Hi, we want a remote-control octopus for next season, a toy robot for children of about five and up. It drives around the living-room floor, turns on the spot, swings all eight tentacles as it goes, lights its eyes, makes sounds and blows cool mist from its face. Parents want something showy that survives being grabbed. Plan on 100,000 a year. Our one-hand 2.4 GHz controller exists already, so you only need the toy.

It should fit a 320 mm square with the arms at full swing, stand no higher than 160 mm and weigh under 500 g with cells in and the tank empty. On fresh cells I want at least 0.2 m/s, and it has to cross the 3 mm edge of a play mat. Each arm should swing 15 degrees or more. Children will hold the arms while it runs and push it along by hand, and neither may break anything. Hair must stay out of the drive. A 50 N thumb on an eye mustn't push it in. Power is 4.5 V from AA cells, and a set should last an hour with everything on. Toy rules want the cells behind a cover that needs a tool, with screws that stay in it. It carries 20 ml of water; a parent must be able to fill it without wetting the cells, rinse it out and change whatever clogs.

We're set up like most toy makers: our own moulding hall, spray booths and assembly lines, with suppliers nearby for die casting, turned and pressed metal, wire forming, rubber, textiles, printing, electronics and standard hardware.

**Design reasoning**

**What the floor and the child ask for**

I estimate 340 g dry plus three 23 g cells, so about 410 g, or 430 g with water: 4.2 N on the floor. On carpet I allow 15 % of that as rolling drag, 0.3 N per driven wheel. The harder cases come from the child: an arm held while the motors run, the toy pushed by hand, a thumb on an eye.

**Cells behind, water in front**

Low cells would be steadier. But three AA cells side by side need 43.5 mm, and the keel between the wheels is 31 mm wide. Above it the base is full of gears and arm pivots. A bigger drum would take length from the arms, which must stay inside 320 mm. So the cells stand upright in the back of the head and the tank stands in the front, and they partly balance each other.

The price is height. I put the centre of mass about 60 mm up, and the tyres' treads end about 26 mm from the middle, so the toy tips sideways at atan(26/60), about 23 degrees.

**Two wheels and two sprung rollers**

Steered wheels can't turn on the spot; two separately driven ones can. They stand 46 mm apart, because the arm linkage takes the space outside them. A roller 46 mm ahead and another 46 mm behind keep the toy level. Rigid rollers would fail at the mat: with one of them 3 mm up, the tyres would hang 1.5 mm in the air. Mine rise 2 mm against springs of 0.7 to 1 N. With the weight centred over the wheels, each rises 1.5 mm on the mat edge and takes about 0.9 N, which leaves the tyres 2.4 N of the 4.2.

Turning drags the rollers sideways: 2 × 0.7 N × 0.3 × 46 mm = 19 N mm. With 6 of each wheel's 20 mN m spent on the arms, the wheels give 2 × 14/18 × 23 = 36 N mm. The rollers are acetal with rounded rims to keep that drag low.

**From 8,000 rpm to a walking toy**

Each wheel has a size 130 brushed motor. A worm would save gears, but it locks when a child pushes the toy. Two spur stages would need a last wheel of about 59 teeth; at module 0.5 its rim would hang 3 mm above the floor, below the keel at 5 mm. Three stages, 8:32, 10:36 and 10:38, give 54.7:1. With 36 mm tyres that is 146 rpm and 0.28 m/s.

The motor's 0.6 mN m becomes 0.6 × 54.7 × 0.65 = 21 mN m at the wheel, and its 2.4 mN m stall becomes 85. Carpet takes about 6 and the arms about 6. A tyre carrying 1.4 N slips at about 25 even with a friction of 1, so a blocked toy spins its tyres before it stalls a motor.

Nylon gears run against acetal ones throughout. The compound gears turn on 2 mm steel pins, and the axle is a 2.5 mm steel hexagon pressed into gear and wheel. A closed acetal case keeps hair out of the gears.

**Eight arms without a third motor**

A separate arm motor would add about 0.24 A and another gear train to a full base. The arms only have to move while the toy travels, so the wheels drive them. A crank pin on each wheel, 2.5 mm off centre, pushes a nylon bar back and forth by 5 mm, and four pins on the bar work four acetal levers. If an arm takes 6 mN m, four ask 4 × 6/9.5 = 2.5 N of the bar, or 6 mN m of the wheel.

The geometry gives 26 degrees at the end arms and 29 at the side arms. Play may take 1.2 mm of the stroke, which leaves about 20 and 23.

The crank pins dip to 18 - 2.5 - 1.5 = 14 mm above the ground, 2 mm below the top of the tub's floor. A flat floor would stop them, and a plain opening would let hair wind round them. So a trough in the tub hangs below each crank, with 0.6 mm to spare under the pin.

**Letting go of a held arm**

A rigid link would break or pinch. Instead a 4 N spring holds a groove in the arm's hub on a ridge of its lever, with 30 degree flanks. It lets go near 4 N × tan(30° + 14°) × 4.3 mm = 17 mN m; with friction in the hub I count on 20. At the window that is about 2 N on a fingertip. Four held arms load the wheel with 4 × 20/9.5 × 2.5 = 21 mN m, which is the motor's rated torque and a quarter of its stall. Each hub turns on a post of the tub and a cap of the deck, tied by a 3 mm steel pin.

**Mist in a toy that nods and turns**

A disc sunk in a pool needs a level surface and a fan. I use a 16 mm piezo mesh disc, which throws its own mist, fed by a 7 mm cotton wick from the foot of an upright tank. A silicone ring seals the disc in its seat. One screw in the face frees nozzle, disc, wick and spring, so the tank can be rinsed through.

Filling is from the crown, through a 12 mm silicone sleeve. There ρgd²/σ = 1000 × 9.81 × 0.012²/0.072 = 20, so air can rise past the water. The sleeve joins crown and tank neck, and a spill runs down the forehead, away from the cells. The crown's oval panel is the plug, with an air groove in its stem.

**Eyes under a thumb**

The polycarbonate visor goes into its window from behind, and a black mask holds it there. The mask hangs by two ears on the brow's screws, each ear a channel with two 2.8 mm webs. In webs of 1.4 mm I estimate 48 MPa under 50 N, which is close to the yield of ABS. Twice the thickness at the same depth brings it to 48 × 1.4/2.8 = 24 MPa. It is still the joint I trust least.

**What moulding asks at 100,000 a year**

Volume pays for steel moulds, so most made pieces are injection moulded. Shells are ABS, 1.5 to 2 mm thick, with about 1 degree of draft. The arm windows are split between tub and deck at the seam, so they need no slides. The arms are polypropylene channels, open below: one shot each, where closed arms would need sixteen halves and eight joints. Left and right are mirror images, so there are eight cavities. Contacts are stamped, springs coiled, and gasket and sleeve pressed in silicone.

**Current and leads**

Two motors at 0.24 A, mist at 0.25, speaker at 0.1, lamps and radio at 0.03 each come to 0.9 A. Each motor is to have its own resettable fuse. The supply, motor and mist plugs are of different series, so they can't be swapped. Motor leads are pinched in a slit of the deck, and an arch on the gear cover keeps them off the tyre. No lead crosses a moving joint.

**Building and opening it**

Rollers, gearbox, bars, levers and arms drop into the tub from above, and the deck closes them in. The rear shell carries the cells, boards, speaker and tank; it hooks under the deck, and the motors are plugged in while the front is open. The face shell has no leads and closes the front. Two of its screws come up through the tub, so the head opens while the base stays shut. The battery door has two captive M2.5 screws in brass inserts.

**Check against the brief**

- Footprint: met, within 280 × 270 mm at full swing. Height: met, about 145 mm.
- Mass: about 410 g by estimate; to be weighed.
- Speed: met, 0.28 m/s on fresh cells. It falls to 0.2 near 1.2 V per cell at the motors' rated load.
- Turning on the spot: met on hard floors by the sum above; carpet to be tested.
- 3 mm mat edge: to be tested. The tyres keep over half the weight if the toy balances over them, but need a friction of about 0.7 to climb the edge themselves. If they slip, they need a softer TPE or a tread.
- Arm swing: met, 20 degrees at the worst pair.
- Held arms and pushing by hand: the clutches and spur gears allow both; strength and clutch wear to be tested.
- Hair: not met. The gears are in a closed case and the tub is closed below the cranks, but gaps of about 1 mm stay round the tyres and up to about 6 mm beside each arm in its window, and hair is thinner than that. It can also pass through the arms' hollow roots, which are open below. All three need a seal or guard, which the model doesn't have yet, and then a trial with hair and fluff before release.
- 50 N on an eye: not shown yet. The estimated 24 MPa in the 2.8 mm webs is about half the yield of ABS, but the thumb presses 12 mm below the brow's screws and levers on them. Their hold in the brow and the ears' 1.4 mm floors must be worked out, then tested before release.
- One hour: to be tested. It takes 0.9 Ah at 0.9 A, which is hard on alkaline cells. Their discharge curve must first show that they stay above the radio's 3.3 V, or 1.1 V each, by at least its regulator's drop; if not, mist or motors must draw less.
- Supply and cell cover: met, with three AA cells in series behind a screwed door.
- Water: about 20 ml, and one screw opens the tank for rinsing and a new disc or wick; filling and spills to be tested.
- Eyes, sound, mist drive and radio: not shown. The model's boards carry only sockets; the lamps, the circuits and a receiver that matches your controller are still to be designed.
- Cost: not costed.

Weak spots that stay open: the narrow track under a tall head, where you have yet to say whether tipping at 23 degrees will do; a nod of up to 2.5 degrees (2 mm in 46) on hard starts, which the motor control must soften; and the front arms, which I estimate clear their windows by only about a quarter of a millimetre at one end of the swing. Moulding tolerances can use that up, so the windows must be widened or the arm roots slimmed.

design.py (build123d, millimetres) builds the pieces and their assembly, and ends with product, the parts list, where each made piece names the folder of its shop programs. Its other words: bodies: what moves as one, the first standing still; joins: how the copies of a body hold; joints: a tree, each at 0 in the pose drawn; stops: copies that meet at the end of a range; loops: pins that close a linkage; couples: gears, screws, belts and cables; rolls: how it runs on the floor; springs: their two ends; cables: drawn only; order: each copy with the way it comes from, and how far; show: about six seconds of the product at work; along: threaded on before the wire is fixed; yearly: how many are made in a year; spec: the ratings, loads, sizes and flows of such a product; drives: what moves each axis; tools: tool points with their payload. Part 1 of 3:

FILE: design.py
"""A radio-controlled floor toy that rolls on two hidden wheels, swings eight tentacles and blows mist.

The face looks along -y and the toy's own left side is +x. The shells are built where they stand in the toy.
"""

from functools import cache
from math import acos, atan2, comb, cos, degrees, hypot, pi, radians, sin, tan

from build123d import *


# ---------------------------------------------------------------- common sizes
DRAFT, SLIGHT = 1, 0.6  # on walls that show; on bosses and in bores
SCREW_D, PILOT_D, CLEAR_D, HEAD_D = 2.3, 1.8, 2.5, 4.8  # tapping screw, its pilot, clearance hole and counterbore
BOSS_D, TUBE_D = 4.6, 7.2  # a boss that takes a screw, and one that sinks its head
LIP = 1.5  # what a screw head bears on
LEAD = 0.3  # lead-in of pins and bores

# ---------------------------------------------------------------- base: a ten-sided drum with a sloping deck and a keel
WALL = 1.5
KEEL_Z, TUB_Z, SEAM_Z, EDGE_Z, DECK_Z = 5, 14.5, 27, 35, 42
FLOOR_Z = TUB_Z + WALL
ROOF_T = 1.9  # the deck's roof is thicker than its skirt, against knocks on the tentacles
CEILING_Z = DECK_Z - ROOF_T
BASE_CORNERS = [(13, -58.5), (18, -57.2), (45.5, -38), (54, 0)]  # one quarter
DECK_TOP = 0.75  # the flat of the deck, as a share of the outline
KEEL_W, KEEL_L, KEEL_R = 31, 115, 4
BELLY_W, BELLY = 42.4, [(18.5, KEEL_Z), (34.2, 9), (34.4, TUB_Z + 1)]  # room for the gearbox
WINDOW_W, WINDOW_R, SILL_Z, LINTEL_Z = 25.5, 5, 19, 33.8
WINDOWS = [(28.9, -49.6, -55), (50, -17.9, -12.5), (50, 17.9, 12.5), (28.9, 49.6, 55)]  # x, y, facing
SIDE_PANEL, END_PANEL, PANEL_RIM = (25, 17, 10), (16, 9, 7.5), 1.2  # outer width, inner width, depth
BASE_SCREWS = [(0, -53.5), (0, 53.5), (-48.6, 0), (48.6, 0)]
CABLE_AT, CABLE_HOLE_D = (-26.5, -14), 8  # a hole that passes the left motor's plug
CABLE_SLIT, LEAD_D = (7.5, 1), 1.1  # the slit that runs from it toward the axle and pinches the two leads; a lead over its insulation

# ---------------------------------------------------------------- head
HEAD_WALL, REAR_WALL = 1.8, 2
# Control rows of the skins: height, half width, y of the widest line, depth from there, fullness, prow
FACE_ROWS = [(40, 35, 0.5, 43, 5.5, 0.2), (66, 33, 7, 46, 4.3, 0), (96, 45, 15, 65, 3.5, 0.25), (126, 46, 23, 57, 3.2, 0.35),
             (128, 51, 23.5, 42, 2.4, 0), (143, 15, 27, 23, 2.2, 0), (143, 0, 27, 0, 2.2, 0)]
REAR_ROWS = [(40, 34.5, -7, 43, 3, 0), (66, 33.5, -22, 64, 3.2, 0), (96, 45.5, -8, 50, 3.2, 0), (126.5, 46.5, 12, 49, 3, 0),
             (129, 52.5, 13, 44, 2.6, 0), (144.5, 16, 18, 27, 2.2, 0), (144.5, 0, 18, 0, 2.2, 0)]
# What a millimetre of offset adds to each row's height, half width and depth
GROWTH = [(0, 1, 1), (0, 1, 0.9), (0, 1, 0.9), (0, 1.1, 1.2), (0.9, 1, 1.1), (1, 0.3, 0.2), (1, 0, 0)]
SEAM = [(-2.8, 36), (-3, 43), (-4.8, 52), (-10.3, 66), (-3.5, 82), (3.5, 93), (11, 110), (17.5, 128), (23.5, 150)]  # y, z
BAND_T, BAND = 3, [(30, 42.4), (40.2, 42.4), (40.4, 80), (41.8, 91), (43, 103), (43, 107), (40, 111), (30, 111)]  # x, z
BAND_STUD = (37.2, 46, 4.6)  # x, z, diameter
EAR, EAR_H = [(10, 121.2), (12, 119), (16, 118.8), (43, 119.2), (43, 124), (32, 127.9), (17, 128.1), (12, 128), (10, 125.8)], 2.6  # y, z
BAND_FOOT = [(-10, 42), (3, 42), (3, 51), (-3, 58), (-10, 58.2)]  # y, z
BAND_HOLLOWS = [(x, z) for x in (36.8, -36.8) for z in (45.4, 49.8)]
CLASP, CLASP_H = [(-10, 81.7), (28, 82.2), (28, 89.3), (-10, 89.8)], 2.6  # y, z
CHEEK_PAD = [(-20, 58.6), (6, 59), (19, 61), (27, 68), (27, 84), (-20, 84)]  # y, z
VENTS = [(59.7, 63.5, -16.5), (53.2, 57.4, -17.5), (47.5, 51.3, -18.3)]  # from z, to z, y of the end wall
MOUTH = [(0, 38), (14.9, 38), (14.8, 64.4), (26.2, 82.2), (26.2, 90), (0, 90)]  # x, z
CHEVRON, CHEVRON_PITCH = [(0, 72.8), (9.6, 75.8), (9.6, 80), (0, 77)], 6.7
CROWN = [(0, -45), (24, -45), (25.7, -20.5), (27.4, -6), (28, 16), (28.2, 30), (0, 30)]  # x, y
STRIPE = [(0, -40), (4.5, -40), (5.9, -31.5), (10.3, -11), (15, -3.5), (18.6, 7), (20, 21), (20.2, 31), (0, 31)]  # x, y
OVAL = [(0, -11.5), (5.5, -8.5), (11, 1.5), (14, 14), (14.8, 32)]  # x, y; this panel is the plug of the filler
OVAL_H, OVAL_END = (0.3, 1.6), [(0, 21.6), (16, 20.8), (16, 40)]  # its underside and its top, above the skin; x, y of its end at the seam
GRIP_W, GRIP_Y, GRIP_T = 12, (19.5, 29), 1.3  # its tab, which lies flush in the rear shell
SCOOP_D, SCOOP_Y, SCOOP_Z = 16, 24, 142.9  # the scoop that lets a fingertip under the tab
TEMPLE = [(27.6, 101), (29.2, 101), (32.2, 116), (33.4, 123), (33.1, 129), (32, 136), (31, 136), (32.1, 129), (32.4, 123), (30.6, 116)]  # x, z
VISOR = [(0, 83.2), (16.6, 87.3), (25.5, 81.2), (34, 82), (36.8, 96.5), (31.6, 103.4), (15.7, 97.5), (0, 93.8)]  # x, z
VISOR_FLANGE, VISOR_DEPTH, VISOR_BACK, FLANGE_FOOT, MASK_FOOT, LAMP_X = 1.4, 3.1, -13, 80.2, 81, 24
EYE, EYE_CELL = (27.9, 92.2), (2.85, 5.9)  # middle of the honeycomb; a cell's radius across and its height
SMALL_CELLS = [(4.2, 87.6), (4.2, 92), (8.2, 90.6), (12.2, 89.5), (12.2, 93.9)]  # x, z, between the eyes
VISOR_RIM, VISOR_RIB_X = 0.8, 15.8
BROW = [(0, 94.2), (15.7, 97.9), (27.4, 102.2), (30.2, 115.9), (0, 109.3)]  # x, z
CREST = [(0, 108), (3.9, 108), (2.4, 117), (0, 117)]
BROW_SLOTS, BROW_SLOT = [(23, 110.3), (22.2, 105.1)], (7, 2.2, 20)  # middles; length, width, slant
BROW_SCREW, BROW_BOSS_Y = (11, 104.5), -25
MASK_EAR_Y, MASK_EAR_W, MASK_EAR_H = (-23.4, -22), 14.4, 11  # the brow's screws also hold the eye mask by two ears
MASK_WEB = 2.8  # a web at each side of an ear straddles the boss, and carries a push on the visor to the screw
HEAD_SCREW, HEAD_JOINT_Y = (21, 126.5), 8
NECK_SCREW, LUG_H = (24.6, -29), 8.5
HOOK, HOOK_W = [(y, CEILING_Z + dz) for y, dz in ((34, 4), (35.8, 4), (35.8, -0.1), (38.2, -0.15), (38.8, -0.6), (38.8, -2.1), (34, -2.2))], 20  # it holds the back of the head under the deck
HOOK_SHIFT = 3.2  # the head is set down so far ahead of its place, and slid back

# ---------------------------------------------------------------- tentacles
GROOVE_W, GROOVE_DEPTH, STUD_H = 0.55, 0.35, 0.5
ARM_WALL, ARM_SLIM = 2.6, 4.5  # the wall thins where the half width is less than this
HUB_D, HUB_Z, GUSSET = 10.4, (19.8, 33), [(3.7, 1.9), (15.7, 11.2), (14.9, 12.2), (2.9, 2.9)]
# Control rows from the pivot outward: x, y, height of the rim, height of the crest, half width
ROOT_X, ROOT_Z = (3, 12), (20, 32.7)  # two rows in the window, whose y and half width are each tentacle's "root"
ARMS = {
    1: dict(root=(1.4, 9.5), rows=[(21, -0.5, 18, 32, 10), (30, -3.5, 21, 38, 9), (39, -7, 26, 48.5, 8), (48.5, -9.5, 40, 54.5, 7), (60, -13, 45, 53.5, 7),
                  (70, -15.5, 35, 49, 6), (75.5, -17.5, 21.5, 40.5, 5.5), (80.5, -19.5, 16.5, 28, 4.5), (89, -22, 14, 21.5, 3.5), (96.5, -23.5, 15, 20, 2.5)],
            side=0.55, bulge=0.6, studs=[(5.2, 12, 8), (7.6, 9.5, 7), (9.05, 9, 6)], rings=[2.3, 5], lines=[7.75, 9.4], shields=[(1.1, 2), (6, 7.1), (8.15, 8.6)]),
    2: dict(root=(0.5, 9.5), rows=[(22, 0, 18.5, 34, 9), (34.5, 1, 16.5, 29.5, 8.5), (45.5, -5.5, 15.5, 26.5, 7.5), (52.5, -17, 16.5, 30.5, 7), (57, -29, 21, 34, 6.5),
                  (57.5, -41, 25.5, 33.5, 5.5), (57.5, -50.5, 28.5, 36.5, 4.5), (66, -57.5, 25.5, 33, 4), (77, -58, 19.5, 30, 3.5), (85, -53, 17.5, 26.5, 3),
                  (87.5, -40, 19, 24, 2.5)],
            side=0.62, bulge=0.1, studs=[(2.65, 13, 8), (4.75, 11, 7), (6.6, 9, 6), (9.2, 7.5, 5)], rings=[2.5, 4.6, 6.5, 9.1], shields=[(1.1, 1.9), (3.35, 4.2), (5.3, 6.1), (7.3, 8.4)]),
    3: dict(root=(-0.5, 9.5), rows=[(20.5, -1.5, 18, 30.5, 9), (32, -1.5, 15.5, 29.5, 8.5), (44, 3.5, 16, 29, 8.5), (50, 11, 21, 31.5, 8), (52.5, 20.5, 29.5, 40.5, 7),
                  (53, 31.5, 39, 48.5, 6), (55, 41.5, 45.5, 53.5, 5), (64, 47, 47, 54.5, 4.5), (74.5, 47, 46, 52, 3.5), (83, 41, 43, 47.5, 3), (84, 31, 37, 42, 2.5)],
            side=0.62, bulge=0.1, studs=[(2.65, 13, 8), (4.85, 10, 7), (6.65, 8, 6), (9, 6, 4)], rings=[2.5, 4.6, 6.7, 8.9], shields=[(1.1, 1.9), (3.35, 4.2), (5.4, 6.25), (7.2, 8.2)]),
    4: dict(root=(-0.9, 9.5), rows=[(19.5, -1, 19.5, 34, 9), (26.5, -0.5, 22, 41.5, 8), (35, 2.5, 32.5, 47, 7.5), (43.5, 7.5, 42, 52.5, 7), (54, 12, 42.5, 53.5, 6.5),
                  (63, 15.5, 35, 50.5, 6), (70, 17.5, 24.5, 45, 5), (74.5, 19.5, 18, 34, 4.5), (81, 22, 15, 23.5, 3.5), (89.5, 22.5, 14, 19, 2.5)],
            side=0.55, bulge=0.6, studs=[(2.6, 13, 9), (5.4, 12, 8), (8, 10, 7), (9.7, 8, 5.5)], rings=[2.5, 5.4], shields=[(3.5, 4.5), (6.2, 7.3)]),
}  # studs: station, length, width; rings, lines and shields: stations, counted in rows

# ---------------------------------------------------------------- tentacle linkage
PIVOTS = {1: (22.5, -42), 2: (41.5, -16.5), 3: (41.5, 16.5), 4: (22.5, 42)}
BAR_X, BAR_W, BAR_Z = 32, 5, (FLOOR_Z + 0.1, 17.6)
BAR_PINS, BAR_PIN_D = {1: -38.5, 2: -16.5, 3: 16.5, 4: 38.5}, 2.6
LEVER_Z, FORK = 17.8, (7.6, 12.5)
POST_D, POST_Z, CAP_D, CAP_Z = 6.4, 22.5, 6.5, 31  # a hub turns on a post of the tub and on a cap of the deck
PIVOT_D, PIVOT_L, PIVOT_Z = 3, 20, 15.7  # the steel pin that ties post and cap together
# Overload clutch: a spring of 4 N holds a groove of the hub on a ridge of the lever. A tentacle takes 6 mN m to swing, and rides up at 20.
# The flanks draw it back from 17 degrees off; a window lets it get 4 degrees beyond the end of its swing at most.
RIDGE_W, RIDGE_H, RIDGE_ANGLE = 3.7, 0.9, 30
SHELF_Z, CLUTCH_D, CLUTCH_WIRE = (22.8, 24.2), 6.2, 0.5  # the spring stands on a shelf in the hub
THROW, CRANK_D = 2.5, 3  # play takes 1.2 of the stroke of 5, which leaves the tentacles a swing of 20 and 23 degrees
CRANK_POSE = {1: 12, -1: 16}  # degrees from upright, left and right
PLAY = 0.2

# ---------------------------------------------------------------- gearbox and wheels
MODULE, PRESSURE, SHIFT, BACKLASH = 0.5, 20, 0.4, 0.1
STAGES = [(8, 32), (10, 36), (10, 38)]  # 54.7 : 1
WHEEL_D, TYRE_T, WHEEL_X = 36, 2, (19.7, 26.7)
TYRE_STRETCH, TYRE_LUG = 0.3, (3, 1.6, 0.6)  # six lugs key the tyre: length, width, height
PIN_D, AXLE_FLATS, AXLE_Z, AXLE_X = 2, 2.5, WHEEL_D / 2, (6.4, 25.2)  # the axle is a hexagon
AXLE_GRIP, AXLE_RINGS, RING_W = 0.06, (8.4, 10.4, 21.2, 23), 0.8  # the hubs are tight on it, and settle into grooves across its corners
JOURNAL_D, JOURNAL_X = 4.8, (5.2, 19.5)  # the output gear's hub, which runs in the frame and the cover
MOTOR_AT, MOTOR_FACE_X = (-23, 28), 7.5  # y, z of the left drive; the right drive is the same, turned half round
MOTOR_D, MOTOR_FLATS, MOTOR_L = 20, 15, 25  # size 130 can
CASE = [(18, KEEL_Z + WALL, 4), (32.4, 10.3, 3), (32.4, 39.7, 7)]  # y, z, corner radius
CASE_WALL, FRAME_X, BEARING_X, CASE_X = 1.2, 9, 17, 19.3
FRAME_POCKET = [(15.2, 7.9), (18, 7.9), (25.6, 9.9), (25.6, 16.4), (21, 16.5), (15.2, 19.3)]  # y, z
CASE_SCREWS = [(-28, 13.8), (28, 13.8), (0, 35.4)]
GEAR_W, GEAR_X = 2.2, (9.4, 11.9, 14.4)  # the three planes of mesh
PIN_L, PIN_X = 14, 4.2
GATE_AT, GATE_WELL = (1.5, 0), (2, 0.6)  # a compound gear's gate is sunk below the thrust face of its hub: diameter, depth
GUARD_R, GUARD_X, GUARD_ARC = (18.7, 19.8), 27, 80  # an arch of the cover keeps the motor leads off the tyre
ARM_Z, ARM_W, ARM_T, ARM_SCREWS = 15, 9, 2.2, [(0, -39.8), (0, 39.8)]  # the frame's arms, which hold it down and bear on the rollers' springs
ROLLER_D, ROLLER_Y, ROLLER_X, ROLLER_AXLE_D = 16, 46, (4.8, 8.3), 3
# A roller runs in a sprung shoe, whose 0.7 N holds the toy level. On a step of 3 each shoe rises 1.5, and the tyres still carry half the weight.
ROLLER_FLOAT, SHOE, SHOE_Z, GUIDE_Z = 2, (4.8, 5.8), 10.8, 12  # travel; the shoe's width and length, its top, and the top of its guides
SHOE_THROAT, SHOE_SPRING_D, SHOE_WIRE, SHOE_SPRING_L = 2.9, 4, 0.25, ARM_Z - SHOE_Z

# ---------------------------------------------------------------- mist unit
NOZZLE_Z, NOZZLE_D, NOZZLE_W, NOZZLE_T = 50.3, 13.4, 20.4, 1.7
NOZZLE_FLOOR_Y, NOZZLE_FLOOR_D, NOZZLE_MOUTH = (-35.4, -34), 12.4, 9  # the floor of the recess, and the opening in it that leaves the mesh bare
GUTTER_W = 5  # the floor is open at its foot, so that drops run off the disc and out along the recess
NOZZLE_SCREW_Z, NOZZLE_SEAT_Y, NOZZLE_EYE_D = 61.8, -40.2, 7
NOZZLE_LIP = [(7, DECK_Z), (5.6, NOZZLE_Z - 3.5)]  # x, z
DISC_D, DISC_T, MESH_D, MESH_T, DIMPLE_D = 16, 0.8, 8, 0.2, 3.6
GASKET_LIP, GASKET_BORES = 1, (12.4, 14.4)  # the lips before and behind the disc
SEAT_D, SEAT_Y, SEAT_LEAD, SQUEEZE = 19, -36, 10, (0.1, 0.25)  # the tank's seat, its rim and the angle of its lead-in; how tight the gasket is on the disc and in the seat
DISC_Y = NOZZLE_FLOOR_Y[1] + GASKET_LIP + DISC_T / 2
# The tank stands upright from the nozzle to the crown, and is full with 20 ml when the water shows in its neck
TANK_W, TANK_Z, TANK_Y = 23, (DECK_Z + 0.1, 128), (DISC_Y + DISC_T / 2 + GASKET_LIP, -7)
TANK_FRONT = [(TANK_Y[0], 65), (-16.4, 70), (-16.4, 119), (-8.5, TANK_Z[1] + 1)]
TANK_SCREWS = [(x, z) for x in (15, -15) for z in (49.8, 102.2)]
WELD_H = 0.4  # the energy director of the tank's cover, drawn as it stands before the weld melts it down
WICK_D, WICK_L = 7, 16
FILLER_Y, FILLER_BORE, NECK_BORE, NECK_Z = 5, 12, 14.6, (126.5, 131.5)  # upright, and wide enough for air to pass the water
SLEEVE_D, SLEEVE_FLANGE, SLEEVE_T = 15, 19, 0.8  # the sleeve is tight in the crown and in the neck, so that a spill runs down the forehead
PANEL_Y = 42  # the floor of the switch's well

# ---------------------------------------------------------------- electrics
CELL_D, CELL_L, CELL_PITCH, CELL_Y = 14.3, 50.3, 15.2, 21.5  # AA, IEC R6
BAY_W, BAY_Z, BAY_Y, BAY_WALL = 45.8, (46.8, 103.4), 14, 2
CONTACT_T, CONTACT_W, CONTACT_H, CONTACT_SLOT = 0.3, 10.4, 13, 0.4
BARB, BARBS = 0.25, (5, 9)  # a contact is tight in its slot, and two barbs on each edge dig in
STRAP_Y = 10  # a bridge straddles the ledge between its two cells
BUTTON_D, BUTTON_H = 3.4, 0.7  # on a contact, for each cell: it meets the pip, or centres a spring
LEDGE, PIP_GAP, SPRING_GAP = 1.7, 6.2, 7.2  # a plus button lies 0.7 deep between ledges that only the pip passes
CELL_SPRING_D, CELL_WIRE = 6, 0.5
CELL_SPRING_L = BAY_Z[1] - BAY_Z[0] - CELL_L - 2 * CONTACT_T - BUTTON_H
TAB_X, TAB_W, TAB_L, TAB_HOLE = 3.3, 2.8, 5, 1.5
MARK, MARK_INSET = (5, 1, 0.3), 9  # the signs of the poles in the bay's floor: length, width, depth; how far from the ends
RIBBON_W, RIBBON_T, RIBBON_Z = 8, 0.2, 88  # it lies under the cells, and lifts them out
DOOR_SCREW, DOOR_SEAT_Y, DOOR_TUBE_D, DOOR_RIBS = (27.2, 76), 27.5, 7.8, (58, 94)
DOOR_THREAD, DOOR_NECK, DOOR_SCREW_L = 2.5, (1.9, 5.6), 9  # M2.5, captive: a washer that is pushed on over the thread grips its neck and keeps it in the door
KEEPER_D, KEEPER_T, INSERT_D, INSERT_L = 4.5, 0.5, 3.5, 4
INSERT_Y = DOOR_SEAT_Y + LIP - DOOR_NECK[1]
VOLTS, BOARD_T, BOARD_HOLE_D = 4.5, 1.6, 2.7
MAIN_BOARD, MAIN_HOLE_SPOTS, MAIN_Y, MAIN_Z = (58, 46), [(21, 19), (21, -19), (-21, 19), (-21, -19)], 6, 76
# Two-pole connectors: pitch, pin, length, the body's two sides from the pins, its height, and its height with the plug in
SERIES = {"PH": (2, 0.7, 5.9, (-2.8, 1.7), 6, 8), "XH": (2.5, 0.95, 7.4, (-3.4, 2.35), 7, 9.8),
          "ZH": (1.5, 0.68, 4.5, (-2.2, 1.3), 4.5, 5.6), "PicoBlade": (1.25, 0.45, 4.25, (-1.15, 2.05), 4.2, 5.2)}
# Supply, mist and motors each have a series of their own, and a motor's lead reaches only the socket on its side
SOCKETS = {"left motor": ("PH", (-24.5, -11)), "right motor": ("PH", (24.5, -11)), "supply": ("XH", (24, -2)), "mist disc": ("PicoBlade", (-25, -2)),
           "speaker": ("ZH", (-25, 7)), "eyes": ("ZH", (25, 7))}
EYE_SOCKET = (17, -4.5)
EYE_BOARD, EYE_Y, EYE_SCREW_X = [(28, 83), (28, 97)], -21, 6.5
SPEAKER_D, SPEAKER_Z, SPEAKER_Y = 27, 119.5, 42.5
SWITCH_AT, SWITCH, SWITCH_TRAVEL, KNOB = (-24, 113.3), (5.6, 11.6, 5), 3, 3
SWITCH_SCREW = (SWITCH_AT[0] + (SWITCH[0] + BOSS_D) / 2 + 0.2, SWITCH_AT[1])  # its wide head holds the switch in its pocket
SWITCH_BACK = PANEL_Y - WALL - SWITCH[2]


# ================================================================ helpers
def both(half):
    """A closed outline from its half at x >= 0."""
    return [*half, *((-x, v) for x, v in reversed(half) if x)]


def twice(x, v):
    return [(x, v), (-x, v)]


def at_y(y):
    """The plane with x across and z up at that y. Its normal points to the front."""
    return Plane.XZ.offset(-y)


def at_x(x):
    return Plane.YZ.offset(x)


def at_z(z):
    return Plane.XY.offset(z)


def grown(outline, by):
    """A polygon with its sides moved outward by so much."""
    points = [Vector(*p) for p in outline]
    turning = 1 if sum(a.cross(b).Z for a, b in zip(points, points[1:] + points[:1])) > 0 else -1
    normals = [(b - a).normalized().cross(Vector(0, 0, turning)) for a, b in zip(points, points[1:] + points[:1])]
    return [tuple(p + (m + n) * (by / (1 + m.dot(n))))[:2] for p, m, n in zip(points, normals[-1:] + normals, normals)]


def prism(outline, plane, amount, grow=0, draft=0):
    corners = grown(outline, grow)
    with BuildPart() as part:
        with BuildSketch(plane):
            Polygon(*corners, align=None)
        if draft:
            with BuildSketch(plane.offset(amount)):
                Polygon(*grown(corners, -abs(amount) * tan(radians(draft))), align=None)
            loft(ruled=True)
        else:
            extrude(amount=amount, dir=plane.z_dir)
    return part.part


def from_front(outline, grow=0, back=35):
    """An outline drawn in x and z, carried from the front of the toy back to that y."""
    return prism(outline, at_y(back), back + 50, grow)


def block(x, y, z):
    return Solid.make_box(x[1] - x[0], y[1] - y[0], z[1] - z[0], Plane((x[0], y[0], z[0])))


def peg(d, plane, length, spots=((0, 0),), draft=SLIGHT):
    """Round pegs or holes that start on a plane at diameter d and narrow along their length."""
    way = plane if length > 0 else plane.reverse()
    tip = d / 2 - abs(length) * tan(radians(draft))
    starts = [Plane(plane.from_local_coords(spot), way.x_dir, way.z_dir) for spot in spots]
    return [Solid.make_cone(d / 2, tip, abs(length), p) if draft else Solid.make_cylinder(d / 2, abs(length), p) for p in starts]


def pins(d, plane, length, spots=((0, 0),)):
    """Pegs with a lead-in on their tips."""
    tips = lambda solid: solid.edges().filter_by(GeomType.CIRCLE).sort_by(SortBy.RADIUS)[:1]
    return [solid.chamfer(LEAD, None, tips(solid)) for solid in peg(d, plane, length, spots)]


def mouths(d, plane, way, spots=((0, 0),)):
    """Cutters for the lead-ins of bores that run from a plane along its normal (1) or against it (-1)."""
    return peg(d + 2 * LEAD, plane, way * (LEAD + 0.2), spots, 45)


def rib(plane, u, v, height, draft=SLIGHT):
    """A block between two values of u and two of v that stands on a plane and narrows toward its top."""
    return prism([(u[0], v[0]), (u[1], v[0]), (u[1], v[1]), (u[0], v[1])], plane, height, draft=draft)


def pilots(plane, depth, spots):
    """The holes that tapping screws cut their threads in."""
    return peg(PILOT_D + abs(depth) * tan(radians(SLIGHT)), plane, depth, spots)


def tube(outer, inner, length):
    with BuildPart() as part:
        with BuildSketch():
            Circle(outer / 2)
            if inner:
                Circle(inner / 2, mode=Mode.SUBTRACT)
        extrude(amount=length)
    return part.part


def mirrored(shape):
    return [shape, shape.mirror(Plane.YZ)]


# ================================================================ head
def skin_section(row, way):
    z, half, widest, depth, full, prow = row

    def point(step, side):
        turn = min(max(step / 12, 0), 1) * pi / 2
        reach = (sin(turn) ** full + cos(turn) ** full) ** (-1 / full)
        across = reach * sin(turn)
        along = (1 - prow) * reach * cos(turn) + prow * (1 - across)
        return Vector(side * half * across * (1 - 0.04 * along), widest + way * depth * along, z)

    edges = [Edge.make_line(point(12, -1), point(12, 1))]
    for side in (1, -1):
        ends = [(point(0.01, side) - point(0, side)) * 100, (point(12, side) - point(11.99, side)) * 100]
        edges.append(Edge.make_spline([point(k, side) for k in range(13)], ends, parameters=list(range(13)), scale=False))
    return Wire(edges)


def skin(rows, way, grow):
    rows = [(z + grow * dz, half + grow * dw, widest, depth + grow * dd, *rest) for (z, half, widest, depth, *rest), (dz, dw, dd) in zip(rows, GROWTH)]
    last = len(rows) - 1
    blend = lambda t: [sum(comb(last, k) * t**k * (1 - t) ** (last - k) * v for k, v in enumerate(column)) for column in zip(*rows)]
    return Solid.make_loft([skin_section(blend(0.985 * k / 20), way) for k in range(21)])


@cache
def face_skin(grow=0.0):
    """The front of the head as one solid, grown outward by so much."""
    return skin(FACE_ROWS, -1, grow)


@cache
def rear_skin(grow=0.0):
    return skin(REAR_ROWS, 1, grow)


@cache
def beside_seam(way, shift=0.0, bottom=DECK_Z):
    """All that lies ahead of (-1) or behind (1) the head's seam."""
    line = [(y + shift, z) for y, z in SEAM]
    (low, _), (high, _) = line[0], line[-1]
    with BuildPart() as part:
        with BuildSketch(at_x(-70)):
            with BuildLine():
                Spline(*line)
                Polyline(line[-1], (high, 175), (way * 80, 175), (way * 80, 15), (low, 15), line[0])
            make_face()
            with Locations((0, bottom)):
                Rectangle(200, 50, align=(Align.CENTER, Align.MAX), mode=Mode.SUBTRACT)
        extrude(amount=140, dir=(1, 0, 0))
    return part.part


def nozzle_outline(grow):
    """The arch of the nozzle, open to the deck."""
    with BuildSketch() as sketch:
        with Locations((0, NOZZLE_Z - 0.5)):
            Circle(NOZZLE_W / 2 + grow)
            Rectangle(NOZZLE_W + 2 * grow, 14, align=(Align.CENTER, Align.MAX))
    return sketch.sketch


def nozzle_prism(grow):
    """The arch with the eye of its screw."""
    with BuildPart() as part:
        with BuildSketch(at_y(SEAT_Y)):
            add(nozzle_outline(grow))
            with Locations((0, NOZZLE_SCREW_Z)):
                Circle(NOZZLE_EYE_D / 2 + grow)
        extrude(amount=12, taper=SLIGHT)
    return part.part


def oval_prism(grow=0.0):
    half = grown(both(OVAL), grow)[: len(OVAL)]
    with BuildPart() as part:
        with BuildSketch(at_z(120)):
            with BuildLine():
                curve = Spline(*((-x, y) for x, y in half[:0:-1]), *half)
                Line(curve @ 1, curve @ 0)
            make_face()
        extrude(amount=45, dir=(0, 0, 1))
    return part.part


def filler_bore(d, low=125, high=150):
    return peg(d, at_z(low), high - low, [(0, FILLER_Y)], 0)[0]


def grip_prism(grow=0.0):
    return block((-GRIP_W / 2 - grow, GRIP_W / 2 + grow), GRIP_Y, (SCOOP_Z - 3, 150))


def brow_seat():
    """The recess for the brow, which runs out into the visor's window."""
    return from_front(both([(x, z - 1) for x, z in BROW[:3]] + BROW[3:]), 0.2, back=-5) + from_front(both(CREST), 0.15, back=-10)


def visor_prism(grow, back=VISOR_BACK):
    return prism(both(VISOR), at_y(back), 45 + back, grow + 0.1 + (back - VISOR_BACK) * tan(radians(SLIGHT)), SLIGHT)


def lugs():
    """Two blocks on the face shell's foot for the screws that come up through tub and deck."""
    x, y = NECK_SCREW
    return mirrored(rib(at_y(y + BOSS_D / 2), (x - BOSS_D / 2, x + BOSS_D / 2), (DECK_Z - 1, DECK_Z + LUG_H), 13, -SLIGHT) & block((0, 50), (-50, 50), (DECK_Z, 60)))


def lug_pilots():
    return pilots(at_z(DECK_Z), LUG_H - 1.2, twice(*NECK_SCREW))


@cache
def make_face_shell():
    inside = face_skin(-HEAD_WALL / 2)
    with BuildPart() as shell:
        add(face_skin())
        # mouth plate, rim of the nozzle, crown panel, forked stripe, temple ribs and the noses of the ears
        add(from_front(both(MOUTH), back=-20) & face_skin(0.6))
        add(nozzle_prism(1) & face_skin(1.2))
        add(prism(both(CROWN), at_z(108), 45) & from_front([(0, 108.5), (40, 117.5), (40, 160), (-40, 160), (-40, 117.5)]) & face_skin(0.5))
        add(prism(both(STRIPE), at_z(107), 45) & face_skin(1.1))
        add(mirrored(prism(TEMPLE, at_y(22), 52, 0.4, 0.8) & face_skin(0.7)))
        add(mirrored(prism(EAR, at_x(25), 25) & face_skin(EAR_H)))
        # side bands with their studs
        add(mirrored(from_front(BAND) & beside_seam(1, -BAND_T)))
        add(peg(BAND_STUD[2], at_y(-4), 4, twice(*BAND_STUD[:2]), 3))
        add(beside_seam(-1), mode=Mode.INTERSECT)
        add(face_skin(-HEAD_WALL), mode=Mode.SUBTRACT)
        # chevrons, side vents and the seat of the brow
        for drop in (0, CHEVRON_PITCH):
            add(from_front(both([(x, z - drop) for x, z in CHEVRON]), back=-35) - face_skin(-0.8), mode=Mode.SUBTRACT)
        for low, high, end in VENTS:
            add(mirrored(prism([(32.3 + (low - 47) * 0.06, end), (40, end), (40, -35), (31.9 + (low - 47) * 0.06, -35)], at_z(low), high - low) - face_skin(-0.8)), mode=Mode.SUBTRACT)
        add(brow_seat() - face_skin(-0.6), mode=Mode.SUBTRACT)
        # the seat of the oval, and under it the hole and the seat of the filler's sleeve
        add(oval_prism(0.15) - face_skin(OVAL_H[0] - 0.05), mode=Mode.SUBTRACT)
        add([filler_bore(SLEEVE_FLANGE + 0.4) - face_skin(OVAL_H[0] - SLEEVE_T - 0.05), filler_bore(SLEEVE_D - 0.2)], mode=Mode.SUBTRACT)
        # bosses for the brow, the rear shell and the deck
        bosses = [*peg(TUBE_D, at_y(MASK_EAR_Y[0]), 14, twice(*BROW_SCREW), -SLIGHT), *peg(BOSS_D, at_y(HEAD_JOINT_Y + 1), 24, twice(*HEAD_SCREW), -SLIGHT), *lugs()]
        add([boss & inside for boss in bosses])
        add([visor_prism(0.15, -8), nozzle_prism(0.15)], mode=Mode.SUBTRACT)
        add(peg(BOSS_D + 0.3, at_y(BROW_BOSS_Y + 0.1), 14, twice(*BROW_SCREW), -SLIGHT) + peg(CLEAR_D, at_y(EYE_Y), 8, twice(*BROW_SCREW), -SLIGHT), mode=Mode.SUBTRACT)
        add(pilots(at_y(HEAD_JOINT_Y + 1), 13, twice(*HEAD_SCREW)) + lug_pilots(), mode=Mode.SUBTRACT)
    return shell.part


def hexagon(x, z, grow):
    across, high = EYE_CELL[0] + grow, EYE_CELL[1] / 2 + grow
    return [(x + across * dx, z + high * dz) for dx, dz in ((1, 0), (0.5, 1), (-0.5, 1), (-1, 0), (-0.5, -1), (0.5, -1))]


def gate_flat(z):
    """Trims the lowest corners to a flat for the gate."""
    return block((-50, 50), (-50, 0), (70, z))


@cache
def make_visor():
    x, z = EYE
    across, high = EYE_CELL
    cells = [(x, z + k * high) for k in (-1, 0, 1)] + [(x + side * 1.5 * across, z + k * high) for side in (-1, 1) for k in (-0.5, 0.5)]
    with BuildPart() as visor:
        add(visor_prism(0) & face_skin(0.9))
        add((visor_prism(VISOR_FLANGE) & face_skin(-HEAD_WALL - 0.05)) - gate_flat(FLANGE_FOOT))  # behind the window
        add(mirrored(Compound([from_front(hexagon(*cell, -0.4), back=-12) for cell in cells]) & face_skin(1.4)))
        add(mirrored(Compound([from_front(hexagon(*cell, -1.1), back=-12) for cell in SMALL_CELLS]) & face_skin(1.1)))
        # the raised frame: a rim, a rib in the middle and one before each eye
        ribs = [block((rib_x - VISOR_RIM / 2, rib_x + VISOR_RIM / 2), (-50, 0), (70, 110)) for rib_x in (-VISOR_RIB_X, 0, VISOR_RIB_X)]
        add((visor_prism(-0.1) - (visor_prism(-0.1 - VISOR_RIM, -12) - ribs)) & face_skin(1.3))
        add([face_skin(-VISOR_DEPTH), visor_prism(-1.3) & face_skin(-0.7)], mode=Mode.SUBTRACT)
    return visor.part


def mask_band(low, high, inset=0.0):
    """A strip under a screw of the brow, between two heights above the eye mask's upper edge."""
    (x0, z0), (x1, z1), half = VISOR[-1], VISOR[-2], MASK_EAR_W / 2 - inset
    left, right = ((x, z0 + (z1 - z0) * (x - x0) / (x1 - x0) + 0.7) for x in (BROW_SCREW[0] - half, BROW_SCREW[0] + half))
    return [(x, z + dz) for (x, z), dz in ((left, low), (right, low), (right, high), (left, high))]


@cache
def make_eye_mask():
    """The black liner behind the visor, with a window for each lamp. It holds the visor in, and hangs on the brow's screws by two ears."""
    front, back = MASK_EAR_Y
    with BuildPart() as mask:
        add((visor_prism(0.6, VISOR_BACK - 2) & face_skin(-VISOR_DEPTH - 0.05)) - gate_flat(MASK_FOOT))
        add(face_skin(-VISOR_DEPTH - 1.25), mode=Mode.SUBTRACT)
        with BuildPart(mode=Mode.PRIVATE) as ear:
            add(prism(mask_band(-0.9, MASK_EAR_H), at_y(back), 16, draft=-SLIGHT))
            with BuildPart(mode=Mode.SUBTRACT) as hollow:
                add(prism(mask_band(0.4, MASK_EAR_H + 2, MASK_WEB), at_y(front), 16, draft=-SLIGHT))
                fillet(hollow.edges(), MASK_WEB / 4)
            add(face_skin(-VISOR_DEPTH - 0.4), mode=Mode.INTERSECT)
            add(peg(CLEAR_D, at_y(back), back - front, [BROW_SCREW], 0), mode=Mode.SUBTRACT)
        add(mirrored(ear.part))
        add(mirrored(from_front(hexagon(LAMP_X, EYE[1], 0.6), back=-15)), mode=Mode.SUBTRACT)
    return mask.part


@cache
def make_brow():
    length, width, slant = BROW_SLOT
    with BuildPart() as brow:
        add(from_front(both(BROW), back=-5) & face_skin(1.2))
        add(from_front(both(CREST), back=-10) & face_skin(2.1))
        add(from_front(both([(0, 110.6), (2.4, 111), (1.5, 116), (0, 116)]), back=-10) - face_skin(1.6), mode=Mode.SUBTRACT)
        with BuildPart(mode=Mode.PRIVATE) as slots:
            with BuildSketch(at_y(-15)):
                with Locations(*BROW_SLOTS):
                    RectangleRounded(length, width, 0.7, rotation=slant)
            extrude(amount=30)
        add(mirrored(slots.part & face_skin(2)))
        add(face_skin(-0.5), mode=Mode.SUBTRACT)
        add([boss & face_skin(0.3) for boss in peg(BOSS_D, at_y(BROW_BOSS_Y), 13, twice(*BROW_SCREW), -SLIGHT)])
        add(pilots(at_y(BROW_BOSS_Y), 7.1, twice(*BROW_SCREW)), mode=Mode.SUBTRACT)
    return brow.part


def door_prism(grow):
    with BuildPart() as part:
        with BuildSketch(at_y(20)):
            with Locations((0, sum(BAY_Z) / 2)):
                Rectangle(BAY_W + 1 + 2 * grow, BAY_Z[1] - BAY_Z[0] + 1 + 2 * grow)
        extrude(amount=-40)
    return part.part


def drafted(sketch, y, to, draft=SLIGHT):
    """A sketch in x and z, drawn from y to another y and narrowing on its way."""
    with BuildPart() as part:
        with BuildSketch(at_y(y)):
            add(sketch)
        extrude(amount=y - to, taper=draft)
    return part.part


def panel(x, z, width, height, radius=0):
    with BuildSketch() as sketch:
        with Locations((x, z)):
            RectangleRounded(width, height, radius) if radius else Rectangle(width, height)
    return sketch.sketch


def door_beam(grow=0.0):
    """The outline of the beam that runs across the door, from one screw to the other."""
    with BuildSketch() as sketch:
        with Locations((0, DOOR_SCREW[1])):
            SlotCenterToCenter(2 * DOOR_SCREW[0], DOOR_TUBE_D + 2 * grow)
    return sketch.sketch


# Each contact: its piece, the x of its middle, and whether it lies at the foot of the bay
CONTACTS = [("terminal", CELL_PITCH, True), ("bridge", -CELL_PITCH / 2, True), ("terminal", -CELL_PITCH, False), ("bridge", CELL_PITCH / 2, False)]
CELLS = [(CELL_PITCH, True), (0, False), (-CELL_PITCH, True)]  # its x, and whether its minus end is at the foot


def from_end(foot, low, high):
    """Two heights in the bay, counted from its foot or its top."""
    return sorted((BAY_Z[0] + h) if foot else (BAY_Z[1] - h) for h in (low, high))


def pole_marks():
    length, width, depth = MARK
    bar = lambda x, z, across, high: block((x - across / 2, x + across / 2), (BAY_Y - depth, BAY_Y + 1), (z - high / 2, z + high / 2))
    level = lambda foot: from_end(foot, MARK_INSET, MARK_INSET)[0]
    return [stroke for x, foot in CELLS for stroke in (bar(x, level(foot), length, width), bar(x, level(not foot), length, width) + bar(x, level(not foot), width, length))]


@cache
def make_rear_shell():
    inside, middle, height = rear_skin(-REAR_WALL / 2), sum(BAY_Z) / 2, BAY_Z[1] - BAY_Z[0]
    board_holes, door_screws = [(x, MAIN_Z + z) for x, z in MAIN_HOLE_SPOTS], twice(*DOOR_SCREW)
    with BuildPart() as shell:
        add(rear_skin())
        # cheek pads, clasps, ears and the rear halves of the side bands
        add(mirrored(prism(CHEEK_PAD, at_x(20), 30) & rear_skin(1.2)))
        add(mirrored(prism(CLASP, at_x(20), 30) & rear_skin(CLASP_H)))
        add(mirrored(prism(EAR, at_x(25), 25) & rear_skin(CLASP_H)))
        add(mirrored(prism([*BAND[:3], (30, BAND[2][1])], at_y(-12), -20, 0.05, SLIGHT) & (beside_seam(-1, BAND_T) + prism(BAND_FOOT, at_x(30), 15))))
        add(beside_seam(1), mode=Mode.INTERSECT)
        add(rear_skin(-REAR_WALL), mode=Mode.SUBTRACT)
        # the sides of the foot rise 0.4 off the deck by their draft
        add(mirrored(prism([(-4, DECK_Z - 1), (-4, DECK_Z), (40, DECK_Z + 44 * tan(radians(SLIGHT))), (40, DECK_Z - 1)], at_x(21), 25)), mode=Mode.SUBTRACT)
        # cell bay, the housings of screws, speaker, scoop and switch, the bosses of the board and the tank, and the hook
        bay = drafted(panel(0, middle, BAY_W + 2 * BAY_WALL, height + 2 * BAY_WALL), BAY_Y - WALL, 56, -SLIGHT)
        housings = [*peg(TUBE_D + 24 * tan(radians(SLIGHT)), at_y(HEAD_JOINT_Y + 12), -33, twice(*HEAD_SCREW), -SLIGHT), drafted(door_beam(WALL), DOOR_SEAT_Y - WALL, 48, -SLIGHT),
                    *peg(SPEAKER_D + 2.8, at_y(SPEAKER_Y - 3), -16, [(0, SPEAKER_Z)], -SLIGHT), *peg(SCOOP_D + 2 * WALL, at_y(SCOOP_Y - WALL), -32, [(0, SCOOP_Z)], -SLIGHT),
                    drafted(panel(*SWITCH_AT, SWITCH[0] + 2.8, SWITCH[1] + 2.8), PANEL_Y - 5, 52, -SLIGHT), *peg(BOSS_D, at_y(SWITCH_BACK), -16, [SWITCH_SCREW], -SLIGHT)]
        add([housing & inside for housing in (bay, *housings)])
        add(peg(BOSS_D, at_y(MAIN_Y), MAIN_Y - BAY_Y + 1, board_holes, -SLIGHT) + peg(BOSS_D, at_y(TANK_Y[1]), TANK_Y[1] - BAY_Y + 1, TANK_SCREWS, -SLIGHT)
            + peg(2 * INSERT_D + 0.4, at_y(DOOR_SEAT_Y - 1), DOOR_SEAT_Y - INSERT_Y + INSERT_L + 1.2, door_screws) + peg(TUBE_D, at_y(HEAD_JOINT_Y), -12, twice(*HEAD_SCREW), -SLIGHT))
        add(prism(HOOK, at_x(-HOOK_W), 2 * HOOK_W) & drafted(panel(0, DECK_Z, HOOK_W, 10), HOOK[0][0] - 1, 40))
        add(drafted(panel(0, middle, BAY_W, height), BAY_Y, 60, -SLIGHT), mode=Mode.SUBTRACT)
        add([door_prism(0.45) - rear_skin(-WALL - 0.05), drafted(door_beam(0.2), DOOR_SEAT_Y, 48, -SLIGHT)], mode=Mode.SUBTRACT)
        # ribs between the cells, the signs of their poles, and slotted ledges that hold the contacts
        add([block((x - 0.5, x + 0.5), (BAY_Y, BAY_Y + 3), (middle - 20, RIBBON_Z - RIBBON_W)) for x in (-CELL_PITCH / 2, CELL_PITCH / 2)])
        add(pole_marks(), mode=Mode.SUBTRACT)
        add([rib(at_y(BAY_Y), (-BAY_W / 2 - 0.6, BAY_W / 2 + 0.6), from_end(foot, -0.6, LEDGE), 1 - CONTACT_H) for foot in (True, False)])
        for kind, x, foot in CONTACTS:
            half, legs = CONTACT_W / 2 - 0.05, [x + leg for leg, _ in contact_buttons(1 + (kind == "bridge"))]
            reach = block((x - half, x + half), (BAY_Y + STRAP_Y - PLAY, 40), (0, 120)) + [block((leg - half, leg + half), (0, 40), (0, 120)) for leg in legs]
            add(rib(at_y(BAY_Y), (-30, 30), from_end(foot, 0, CONTACT_SLOT), -CONTACT_H, -SLIGHT) & reach, mode=Mode.SUBTRACT)
            if kind == "terminal":
                tab = x + (TAB_X if foot else -TAB_X)
                add(block((tab - TAB_W / 2 - 0.3, tab + TAB_W / 2 + 0.3), (BAY_Y - 3, BAY_Y), from_end(foot, 0, 1.2)), mode=Mode.SUBTRACT)
        for x, minus in CELLS:
            for foot, gap in ((minus, SPRING_GAP), (not minus, PIP_GAP)):
                add(rib(at_y(BAY_Y), (x - gap / 2, x + gap / 2), from_end(foot, 0.3, LEDGE + 0.5), -CONTACT_H, -SLIGHT), mode=Mode.SUBTRACT)
        # speaker seat and grille
        add(peg(SPEAKER_D + 0.2, at_y(SPEAKER_Y), 4, [(0, SPEAKER_Z)], -SLIGHT), mode=Mode.SUBTRACT)
        add(peg(SPEAKER_D - 2.4, at_y(SPEAKER_Y), -14, [(0, SPEAKER_Z)])[0] & rear_skin(-REAR_WALL + 0.1), mode=Mode.SUBTRACT)
        add([drafted(panel(3.8 * k, SPEAKER_Z, 1.8, 19 - 1.6 * k * k, 0.8), 44, 56, 0) for k in range(-2, 3)], mode=Mode.SUBTRACT)
        # the scoop and the notch for the filler plug's tab, and the well of the switch
        add([*peg(SCOOP_D, at_y(SCOOP_Y), -32, [(0, SCOOP_Z)], -SLIGHT), grip_prism(0.2) - rear_skin(-GRIP_T - 0.15)], mode=Mode.SUBTRACT)
        add([drafted(panel(*SWITCH_AT, SWITCH[0], SWITCH[1] - 1, 1), PANEL_Y, 54, -DRAFT), drafted(panel(*SWITCH_AT, SWITCH[0] + 0.25, SWITCH[1] + 0.25), PANEL_Y - WALL, 35, -SLIGHT),
             drafted(panel(*SWITCH_AT, KNOB + 0.7, KNOB + SWITCH_TRAVEL + 1), 39, 44, 0)], mode=Mode.SUBTRACT)
        # screw holes, the seats of the door's inserts, and hollows in the feet of the bands
        add(peg(3.2, at_y(-7), -8, BAND_HOLLOWS), mode=Mode.SUBTRACT)
        add(peg(HEAD_D, at_y(HEAD_JOINT_Y + 1 + LIP), -45, twice(*HEAD_SCREW), -SLIGHT) + peg(BOSS_D + 0.2, at_y(HEAD_JOINT_Y + 1), 2, twice(*HEAD_SCREW), 0)
            + peg(CLEAR_D, at_y(HEAD_JOINT_Y), -5, twice(*HEAD_SCREW), 0), mode=Mode.SUBTRACT)
        add(peg(KEEPER_D + 0.4, at_y(DOOR_SEAT_Y), DOOR_SEAT_Y - INSERT_Y, door_screws) + peg(INSERT_D, at_y(INSERT_Y), INSERT_L + 1, door_screws), mode=Mode.SUBTRACT)
        add(pilots(at_y(MAIN_Y), -7, board_holes) + pilots(at_y(TANK_Y[1]), -9, TANK_SCREWS) + pilots(at_y(SWITCH_BACK), -10, [SWITCH_SCREW]), mode=Mode.SUBTRACT)
    return shell.part


@cache
def make_battery_door():
    """A channel runs from one screw tube to the other, and a frame of ribs on it stiffens the plate and keeps the cells down."""
    screws, (low, high), cells = twice(*DOOR_SCREW), DOOR_RIBS, CELL_Y + CELL_D / 2 + 0.2
    with BuildPart() as door:
        add(door_prism(0.25))
        add(rear_skin(-WALL), mode=Mode.SUBTRACT)
        add(drafted(door_beam(), DOOR_SEAT_Y, 48, -SLIGHT))
        add(block((DOOR_TUBE_D / 2 - DOOR_SCREW[0], DOOR_SCREW[0] - DOOR_TUBE_D / 2), (0, cells), BAY_Z), mode=Mode.SUBTRACT)
        add(drafted(panel(0, DOOR_SCREW[1], 2 * DOOR_SCREW[0] - DOOR_TUBE_D - 0.4, DOOR_TUBE_D - 2), cells, 48) & rear_skin(-WALL - 0.1), mode=Mode.SUBTRACT)
        add([drafted(panel(0, z, 2 * CELL_PITCH + 6, 1), cells, 52, -SLIGHT) for z in DOOR_RIBS])
        add([drafted(panel(x, (low + high) / 2, 1, high - low), cells + 1.5, 52, -SLIGHT) for x in (-CELL_PITCH / 2, CELL_PITCH / 2)])
        add(rear_skin(), mode=Mode.INTERSECT)
        add(peg(DOOR_TUBE_D - 2.4, at_y(DOOR_SEAT_Y + LIP), -15, screws, -SLIGHT) + peg(DOOR_THREAD + 0.2, at_y(DOOR_SEAT_Y), -3, screws, 0), mode=Mode.SUBTRACT)
    return door.part


# ================================================================ tentacles
def arm_rows(number):
    y, half = ARMS[number]["root"]
    return [(x, y, *ROOT_Z, half) for x in ROOT_X] + ARMS[number]["rows"]


def arm_row(number, station):
    """The row at a station, on the B-spline of the control rows."""
    rows = arm_rows(number)
    rows = [[2 * a - b for a, b in zip(*rows[:2])], *rows, [2 * b - a for a, b in zip(*rows[-2:])]]
    k = min(max(int(station), 0), len(rows) - 4)
    u = station - k
    weights = ((1 - u) ** 3, 3 * u**3 - 6 * u * u + 4, -3 * u**3 + 3 * u * u + 3 * u + 1, u**3)
    return [sum(w * v for w, v in zip(weights, column)) / 6 for column in zip(*rows[k : k + 4])]

def arm_frame(number, station):
    """Point under the crest on the floor, level heading, level side direction and the crest's slope at a station."""
    (x0, y0, _, crest0, _), (x1, y1, _, crest1, _) = arm_row(number, station - 0.01), arm_row(number, station + 0.01)
    step = Vector(x1 - x0, y1 - y0)
    return Vector(*arm_row(number, station)[:2]), step.normalized(), Vector(-step.Y, step.X).normalized(), (crest1 - crest0) / step.length


def arm_section(number, station, inset, below):
    """An upright section: drafted sides, two shoulders and a flat crest."""
    arm, last = ARMS[number], len(arm_rows(number)) - 1
    _, _, rim, crest, half = arm_row(number, station)
    origin, heading, side, slope = arm_frame(number, station)
    nose = max(station - last + 0.35, 0) / 0.35  # the tip rounds off
    half, crest = half * (1 - 0.3 * nose**3), crest - 1.2 * nose**3
    inset *= min(half / ARM_SLIM, 1)
    shoulder, sink = rim + arm["side"] * (crest - rim), inset * hypot(1, slope)
    lean = 0.03 * (1 - 2 * station / last)  # draft on both end faces
    place = lambda across, z: origin + side * across + heading * (lean * (z - rim)) + Vector(0, 0, z)
    width = lambda z: half - inset - (z - rim) * tan(radians(2))
    foot, knee, top = (width(rim - below), rim - below), (width(shoulder), shoulder - 0.45 * sink), (0.38 * (half - inset), crest - sink)
    bend = [(a + b) / 2 + arm["bulge"] * (c - (a + b) / 2) for a, b, c in zip(knee, top, (knee[0], top[1]))]
    edges = [Edge.make_line(place(-foot[0], foot[1]), place(*foot)), Edge.make_line(place(*top), place(-top[0], top[1]))]
    for s in (1, -1):
        points = [place(s * across, z) for across, z in (foot, knee, bend, top)]
        edges += [Edge.make_line(*points[:2]), Edge.make_bezier(*points[1:])]
    return Wire(edges)


def arm_stations(number, start=0.0, short=0.0):
    end = len(arm_rows(number)) - 1 - short
    count = round(4 * end)
    return [start + (end - start) * k / count for k in range(count + 1)]


def arm_skin(number, inset=0.0, below=0.0, start=0.0, short=0.0):
    return Solid.make_loft([arm_section(number, station, inset, below) for station in arm_stations(number, start, short)])


def arm_stud(number, station, length, width):
    """A domed oval that lies on the crest. Its side runs straight down, so that it leaves the mould."""
    origin, heading, side, slope = arm_frame(number, station)
    along = (heading + Vector(0, 0, slope)).normalized()
    normal, crest = along.cross(side), origin + Vector(0, 0, arm_row(number, station)[3])
    oval = lambda centre, size: Wire([Edge.make_ellipse(size * length / 2, size * width / 2, Plane(centre, along, normal))])
    face = crest + normal * STUD_H
    foot = face - Vector(0, 0, (STUD_H + 0.26 * width) * hypot(1, slope))
    return Solid.make_loft([oval(foot, 1.1), oval(face, 1.04), oval(face, 0.9), oval(face + normal * 0.3, 0.89), oval(face + normal * 0.55, 0.55)], ruled=True)


def arm_engraving(number):
    """Cutters for the double rings, the single lines, the shields between the studs and the line on the tip."""
    arm, cutters = ARMS[number], []
    for station in arm["rings"] + arm.get("lines", []):
        origin, heading, _, _ = arm_frame(number, station)
        _, _, rim, crest, half = arm_row(number, station)
        foot = Plane(origin + Vector(0, 0, rim - 3), heading, (0, 0, 1))
        for start in (-1.2, 0.6) if station in arm["rings"] else (0,):
            cutters.append(rib(foot, (start, start + GROOVE_W), (-half - 1.5, half + 1.5), crest - rim + 7, -SLIGHT))

    def plan(marks):
        spot = lambda station, share: arm_frame(number, station)[0] + arm_frame(number, station)[2] * (share * arm_row(number, station)[4])
        return Wire.make_polygon([spot(t, share) for t, share in marks] + [spot(t, -share) for t, share in reversed(marks)])

    for start, end in arm["shields"]:
        at = lambda share: start + share * (end - start)
        shield = Face(plan([(at(0), 0.45), (at(0.3), 0.55), (at(0.65), 0.4), (at(1), 0.15)]), [plan([(at(0.25), 0.2), (at(0.5), 0.08)])])
        cutters.append(Solid.extrude(shield, (0, 0, 60)))
    tip = arm["studs"][-1][0] + 0.5
    cutters.append(Solid.extrude(Face(plan([(tip + 0.15 * k, 0.09) for k in range(5)])), (0, 0, 60)))
    return cutters


def lever_angle(number, shift=0.0):
    """The way a left-hand lever points when its bar stands so far behind mid-stroke."""
    x, y = PIVOTS[number]
    return degrees(atan2(BAR_PINS[number] + shift - y, BAR_X - x)) % 360 - 360 * (number == 4)


def clutch_ridge(height, turn=0):
    """A tooth with sloping flanks that runs across a hub's foot."""
    way, run = Vector(cos(radians(turn)), sin(radians(turn))), 1 / tan(radians(RIDGE_ANGLE))
    plane = Plane((0, 0, HUB_Z[0]), (-way.Y, way.X, 0), way).offset(-HUB_D / 2 - 0.4)
    return prism(both([(RIDGE_W / 2 + 0.2 * run, -0.2), (RIDGE_W / 2 - height * run, height)]), plane, HUB_D + 0.8)


@cache
def make_left_tentacle(number):
    """An open channel with its pivot on the z axis and its root along x."""
    with BuildPart() as arm:
        add(arm_skin(number))
        add(Compound(arm_engraving(number)) - arm_skin(number, GROOVE_DEPTH, 3), mode=Mode.SUBTRACT)
        add([arm_stud(number, *stud) for stud in ARMS[number]["studs"]])
        add(arm_skin(number, ARM_WALL, 2, start=0.16, short=0.45), mode=Mode.SUBTRACT)
        add(peg(HUB_D + 0.2, at_z(HUB_Z[0]), HUB_Z[1] - HUB_Z[0]))
        # two gussets carry the channel's sides to the hub
        gussets = [prism([(x, side * y) for x, y in GUSSET], at_z(ROOT_Z[0] + 0.3), 16, draft=-SLIGHT) for side in (1, -1)]
        add(Compound(gussets) & arm_skin(number, ARM_WALL / 2, 2, start=0.08, short=0.25))
        # the hub's bores, above and below the spring's shelf, and the groove of the clutch
        add(peg(POST_D + PLAY, at_z(HUB_Z[0]), SHELF_Z[0] - HUB_Z[0]) + peg(CLUTCH_D + 0.4, at_z(SHELF_Z[1]), HUB_Z[1] - SHELF_Z[1], draft=-SLIGHT)
            + peg(PIVOT_D + 0.6, at_z(SHELF_Z[0]), SHELF_Z[1] - SHELF_Z[0], draft=0) + mouths(CAP_D + 0.25, at_z(HUB_Z[1]), -1), mode=Mode.SUBTRACT)
        add(clutch_ridge(RIDGE_H + 0.1, lever_angle(number) - WINDOWS[number - 1][2]), mode=Mode.SUBTRACT)
    return arm.part


def make_right_tentacle(number):
    return mirror(make_left_tentacle(number), about=Plane.YZ)


# ================================================================ base
def base_outline(inset=0.0, share=1.0):
    half = [*BASE_CORNERS, *((x, -y) for x, y in BASE_CORNERS[-2::-1])]
    with BuildSketch() as sketch:
        Polygon(*grown([(x * share, y * share) for x, y in both(half)], -inset), align=None)
    return sketch.sketch


def tub_form(inset=0.0):
    """Drum, keel and belly as one solid, set in by so much."""
    with BuildPart() as form:
        with BuildSketch(at_z(SEAM_Z)):
            add(base_outline(inset))
        extrude(amount=TUB_Z + inset - SEAM_Z, taper=DRAFT)
        with BuildPart() as keel:
            with BuildSketch(at_z(FLOOR_Z + 1)):
                Rectangle(KEEL_W - 2 * inset, KEEL_L - 2 * inset)
            extrude(amount=KEEL_Z + inset - FLOOR_Z - 1, taper=DRAFT)
            fillet(keel.edges().group_by(Axis.Z)[0].filter_by(Axis.Y), KEEL_R - inset)
        with BuildPart():
            with BuildSketch(at_z(FLOOR_Z + 1)):
                Rectangle(BELLY_W - 2 * inset, 80)
            extrude(amount=-14, taper=SLIGHT)
            add(prism(both([*BELLY[:2], (BELLY[2][0], FLOOR_Z + 4)]), at_x(-30), 60, -inset), mode=Mode.INTERSECT)
    return form.part


def window_planes():
    """A plane in each window, facing out."""
    facings = [(side * x, y, Vector(side * cos(radians(a)), sin(radians(a)))) for x, y, a in WINDOWS for side in (1, -1)]
    return [Plane((x, y, 0), (-out.Y, out.X, 0), out) for x, y, out in facings]


def windows(grow=0.0, out=3):
    with BuildPart() as part:
        with BuildSketch(*(plane.offset(-3) for plane in window_planes())) as sketch:
            half = WINDOW_W / 2 + grow
            Polygon(*both([(half - 0.2, SILL_Z - grow), (half, SEAM_Z), (half - 0.2, LINTEL_Z + grow)]), align=None)
            fillet(sketch.vertices().group_by(Axis.Y)[-1], WINDOW_R)
        extrude(amount=3 + out)
    return part.part


ALL_PIVOTS = [spot for pivot in PIVOTS.values() for spot in twice(*pivot)]


TROUGH_Z = AXLE_Z - THROW - CRANK_D / 2 - 0.6  # the floor of the troughs, clear of the crank pins


def crank_trough(wall=0.0):
    """Room below the floor for the left crank and its yoke, or the form that walls it in. It is open to the wheel."""
    return rib(at_z(FLOOR_Z + 1 - wall), (WHEEL_X[1], BAR_X - 1 + wall), (-7 - wall, 7 + wall), TROUGH_Z - FLOOR_Z - 1)


def floor_openings():
    """For the wheels, the cranks and the rollers."""
    wheel = block((CASE_X, WHEEL_X[1] + 0.7), (-WHEEL_D / 2 - 1, WHEEL_D / 2 + 1), (0, FLOOR_Z + 1))
    rollers = [block((ROLLER_X[0] - PLAY, ROLLER_X[1] + 0.5), (y - ROLLER_D / 2 - 0.4, y + ROLLER_D / 2 + 0.4), (0, KEEL_Z + WALL + 0.5)) for y in (ROLLER_Y, -ROLLER_Y)]
    return [copy for opening in (wheel, crank_trough(), *rollers) for copy in mirrored(opening)]


def boss_ties(z, height):
    """Ribs, thinnest at the seam, from the base's screw bosses to the wall."""
    across, out = (-1.1, 1.1), lambda v: sorted((v, v + (4 if v > 0 else -4)))
    return [rib(at_z(z), *((across, out(y)) if y else (out(x), across)), height, -SLIGHT) for x, y in BASE_SCREWS]
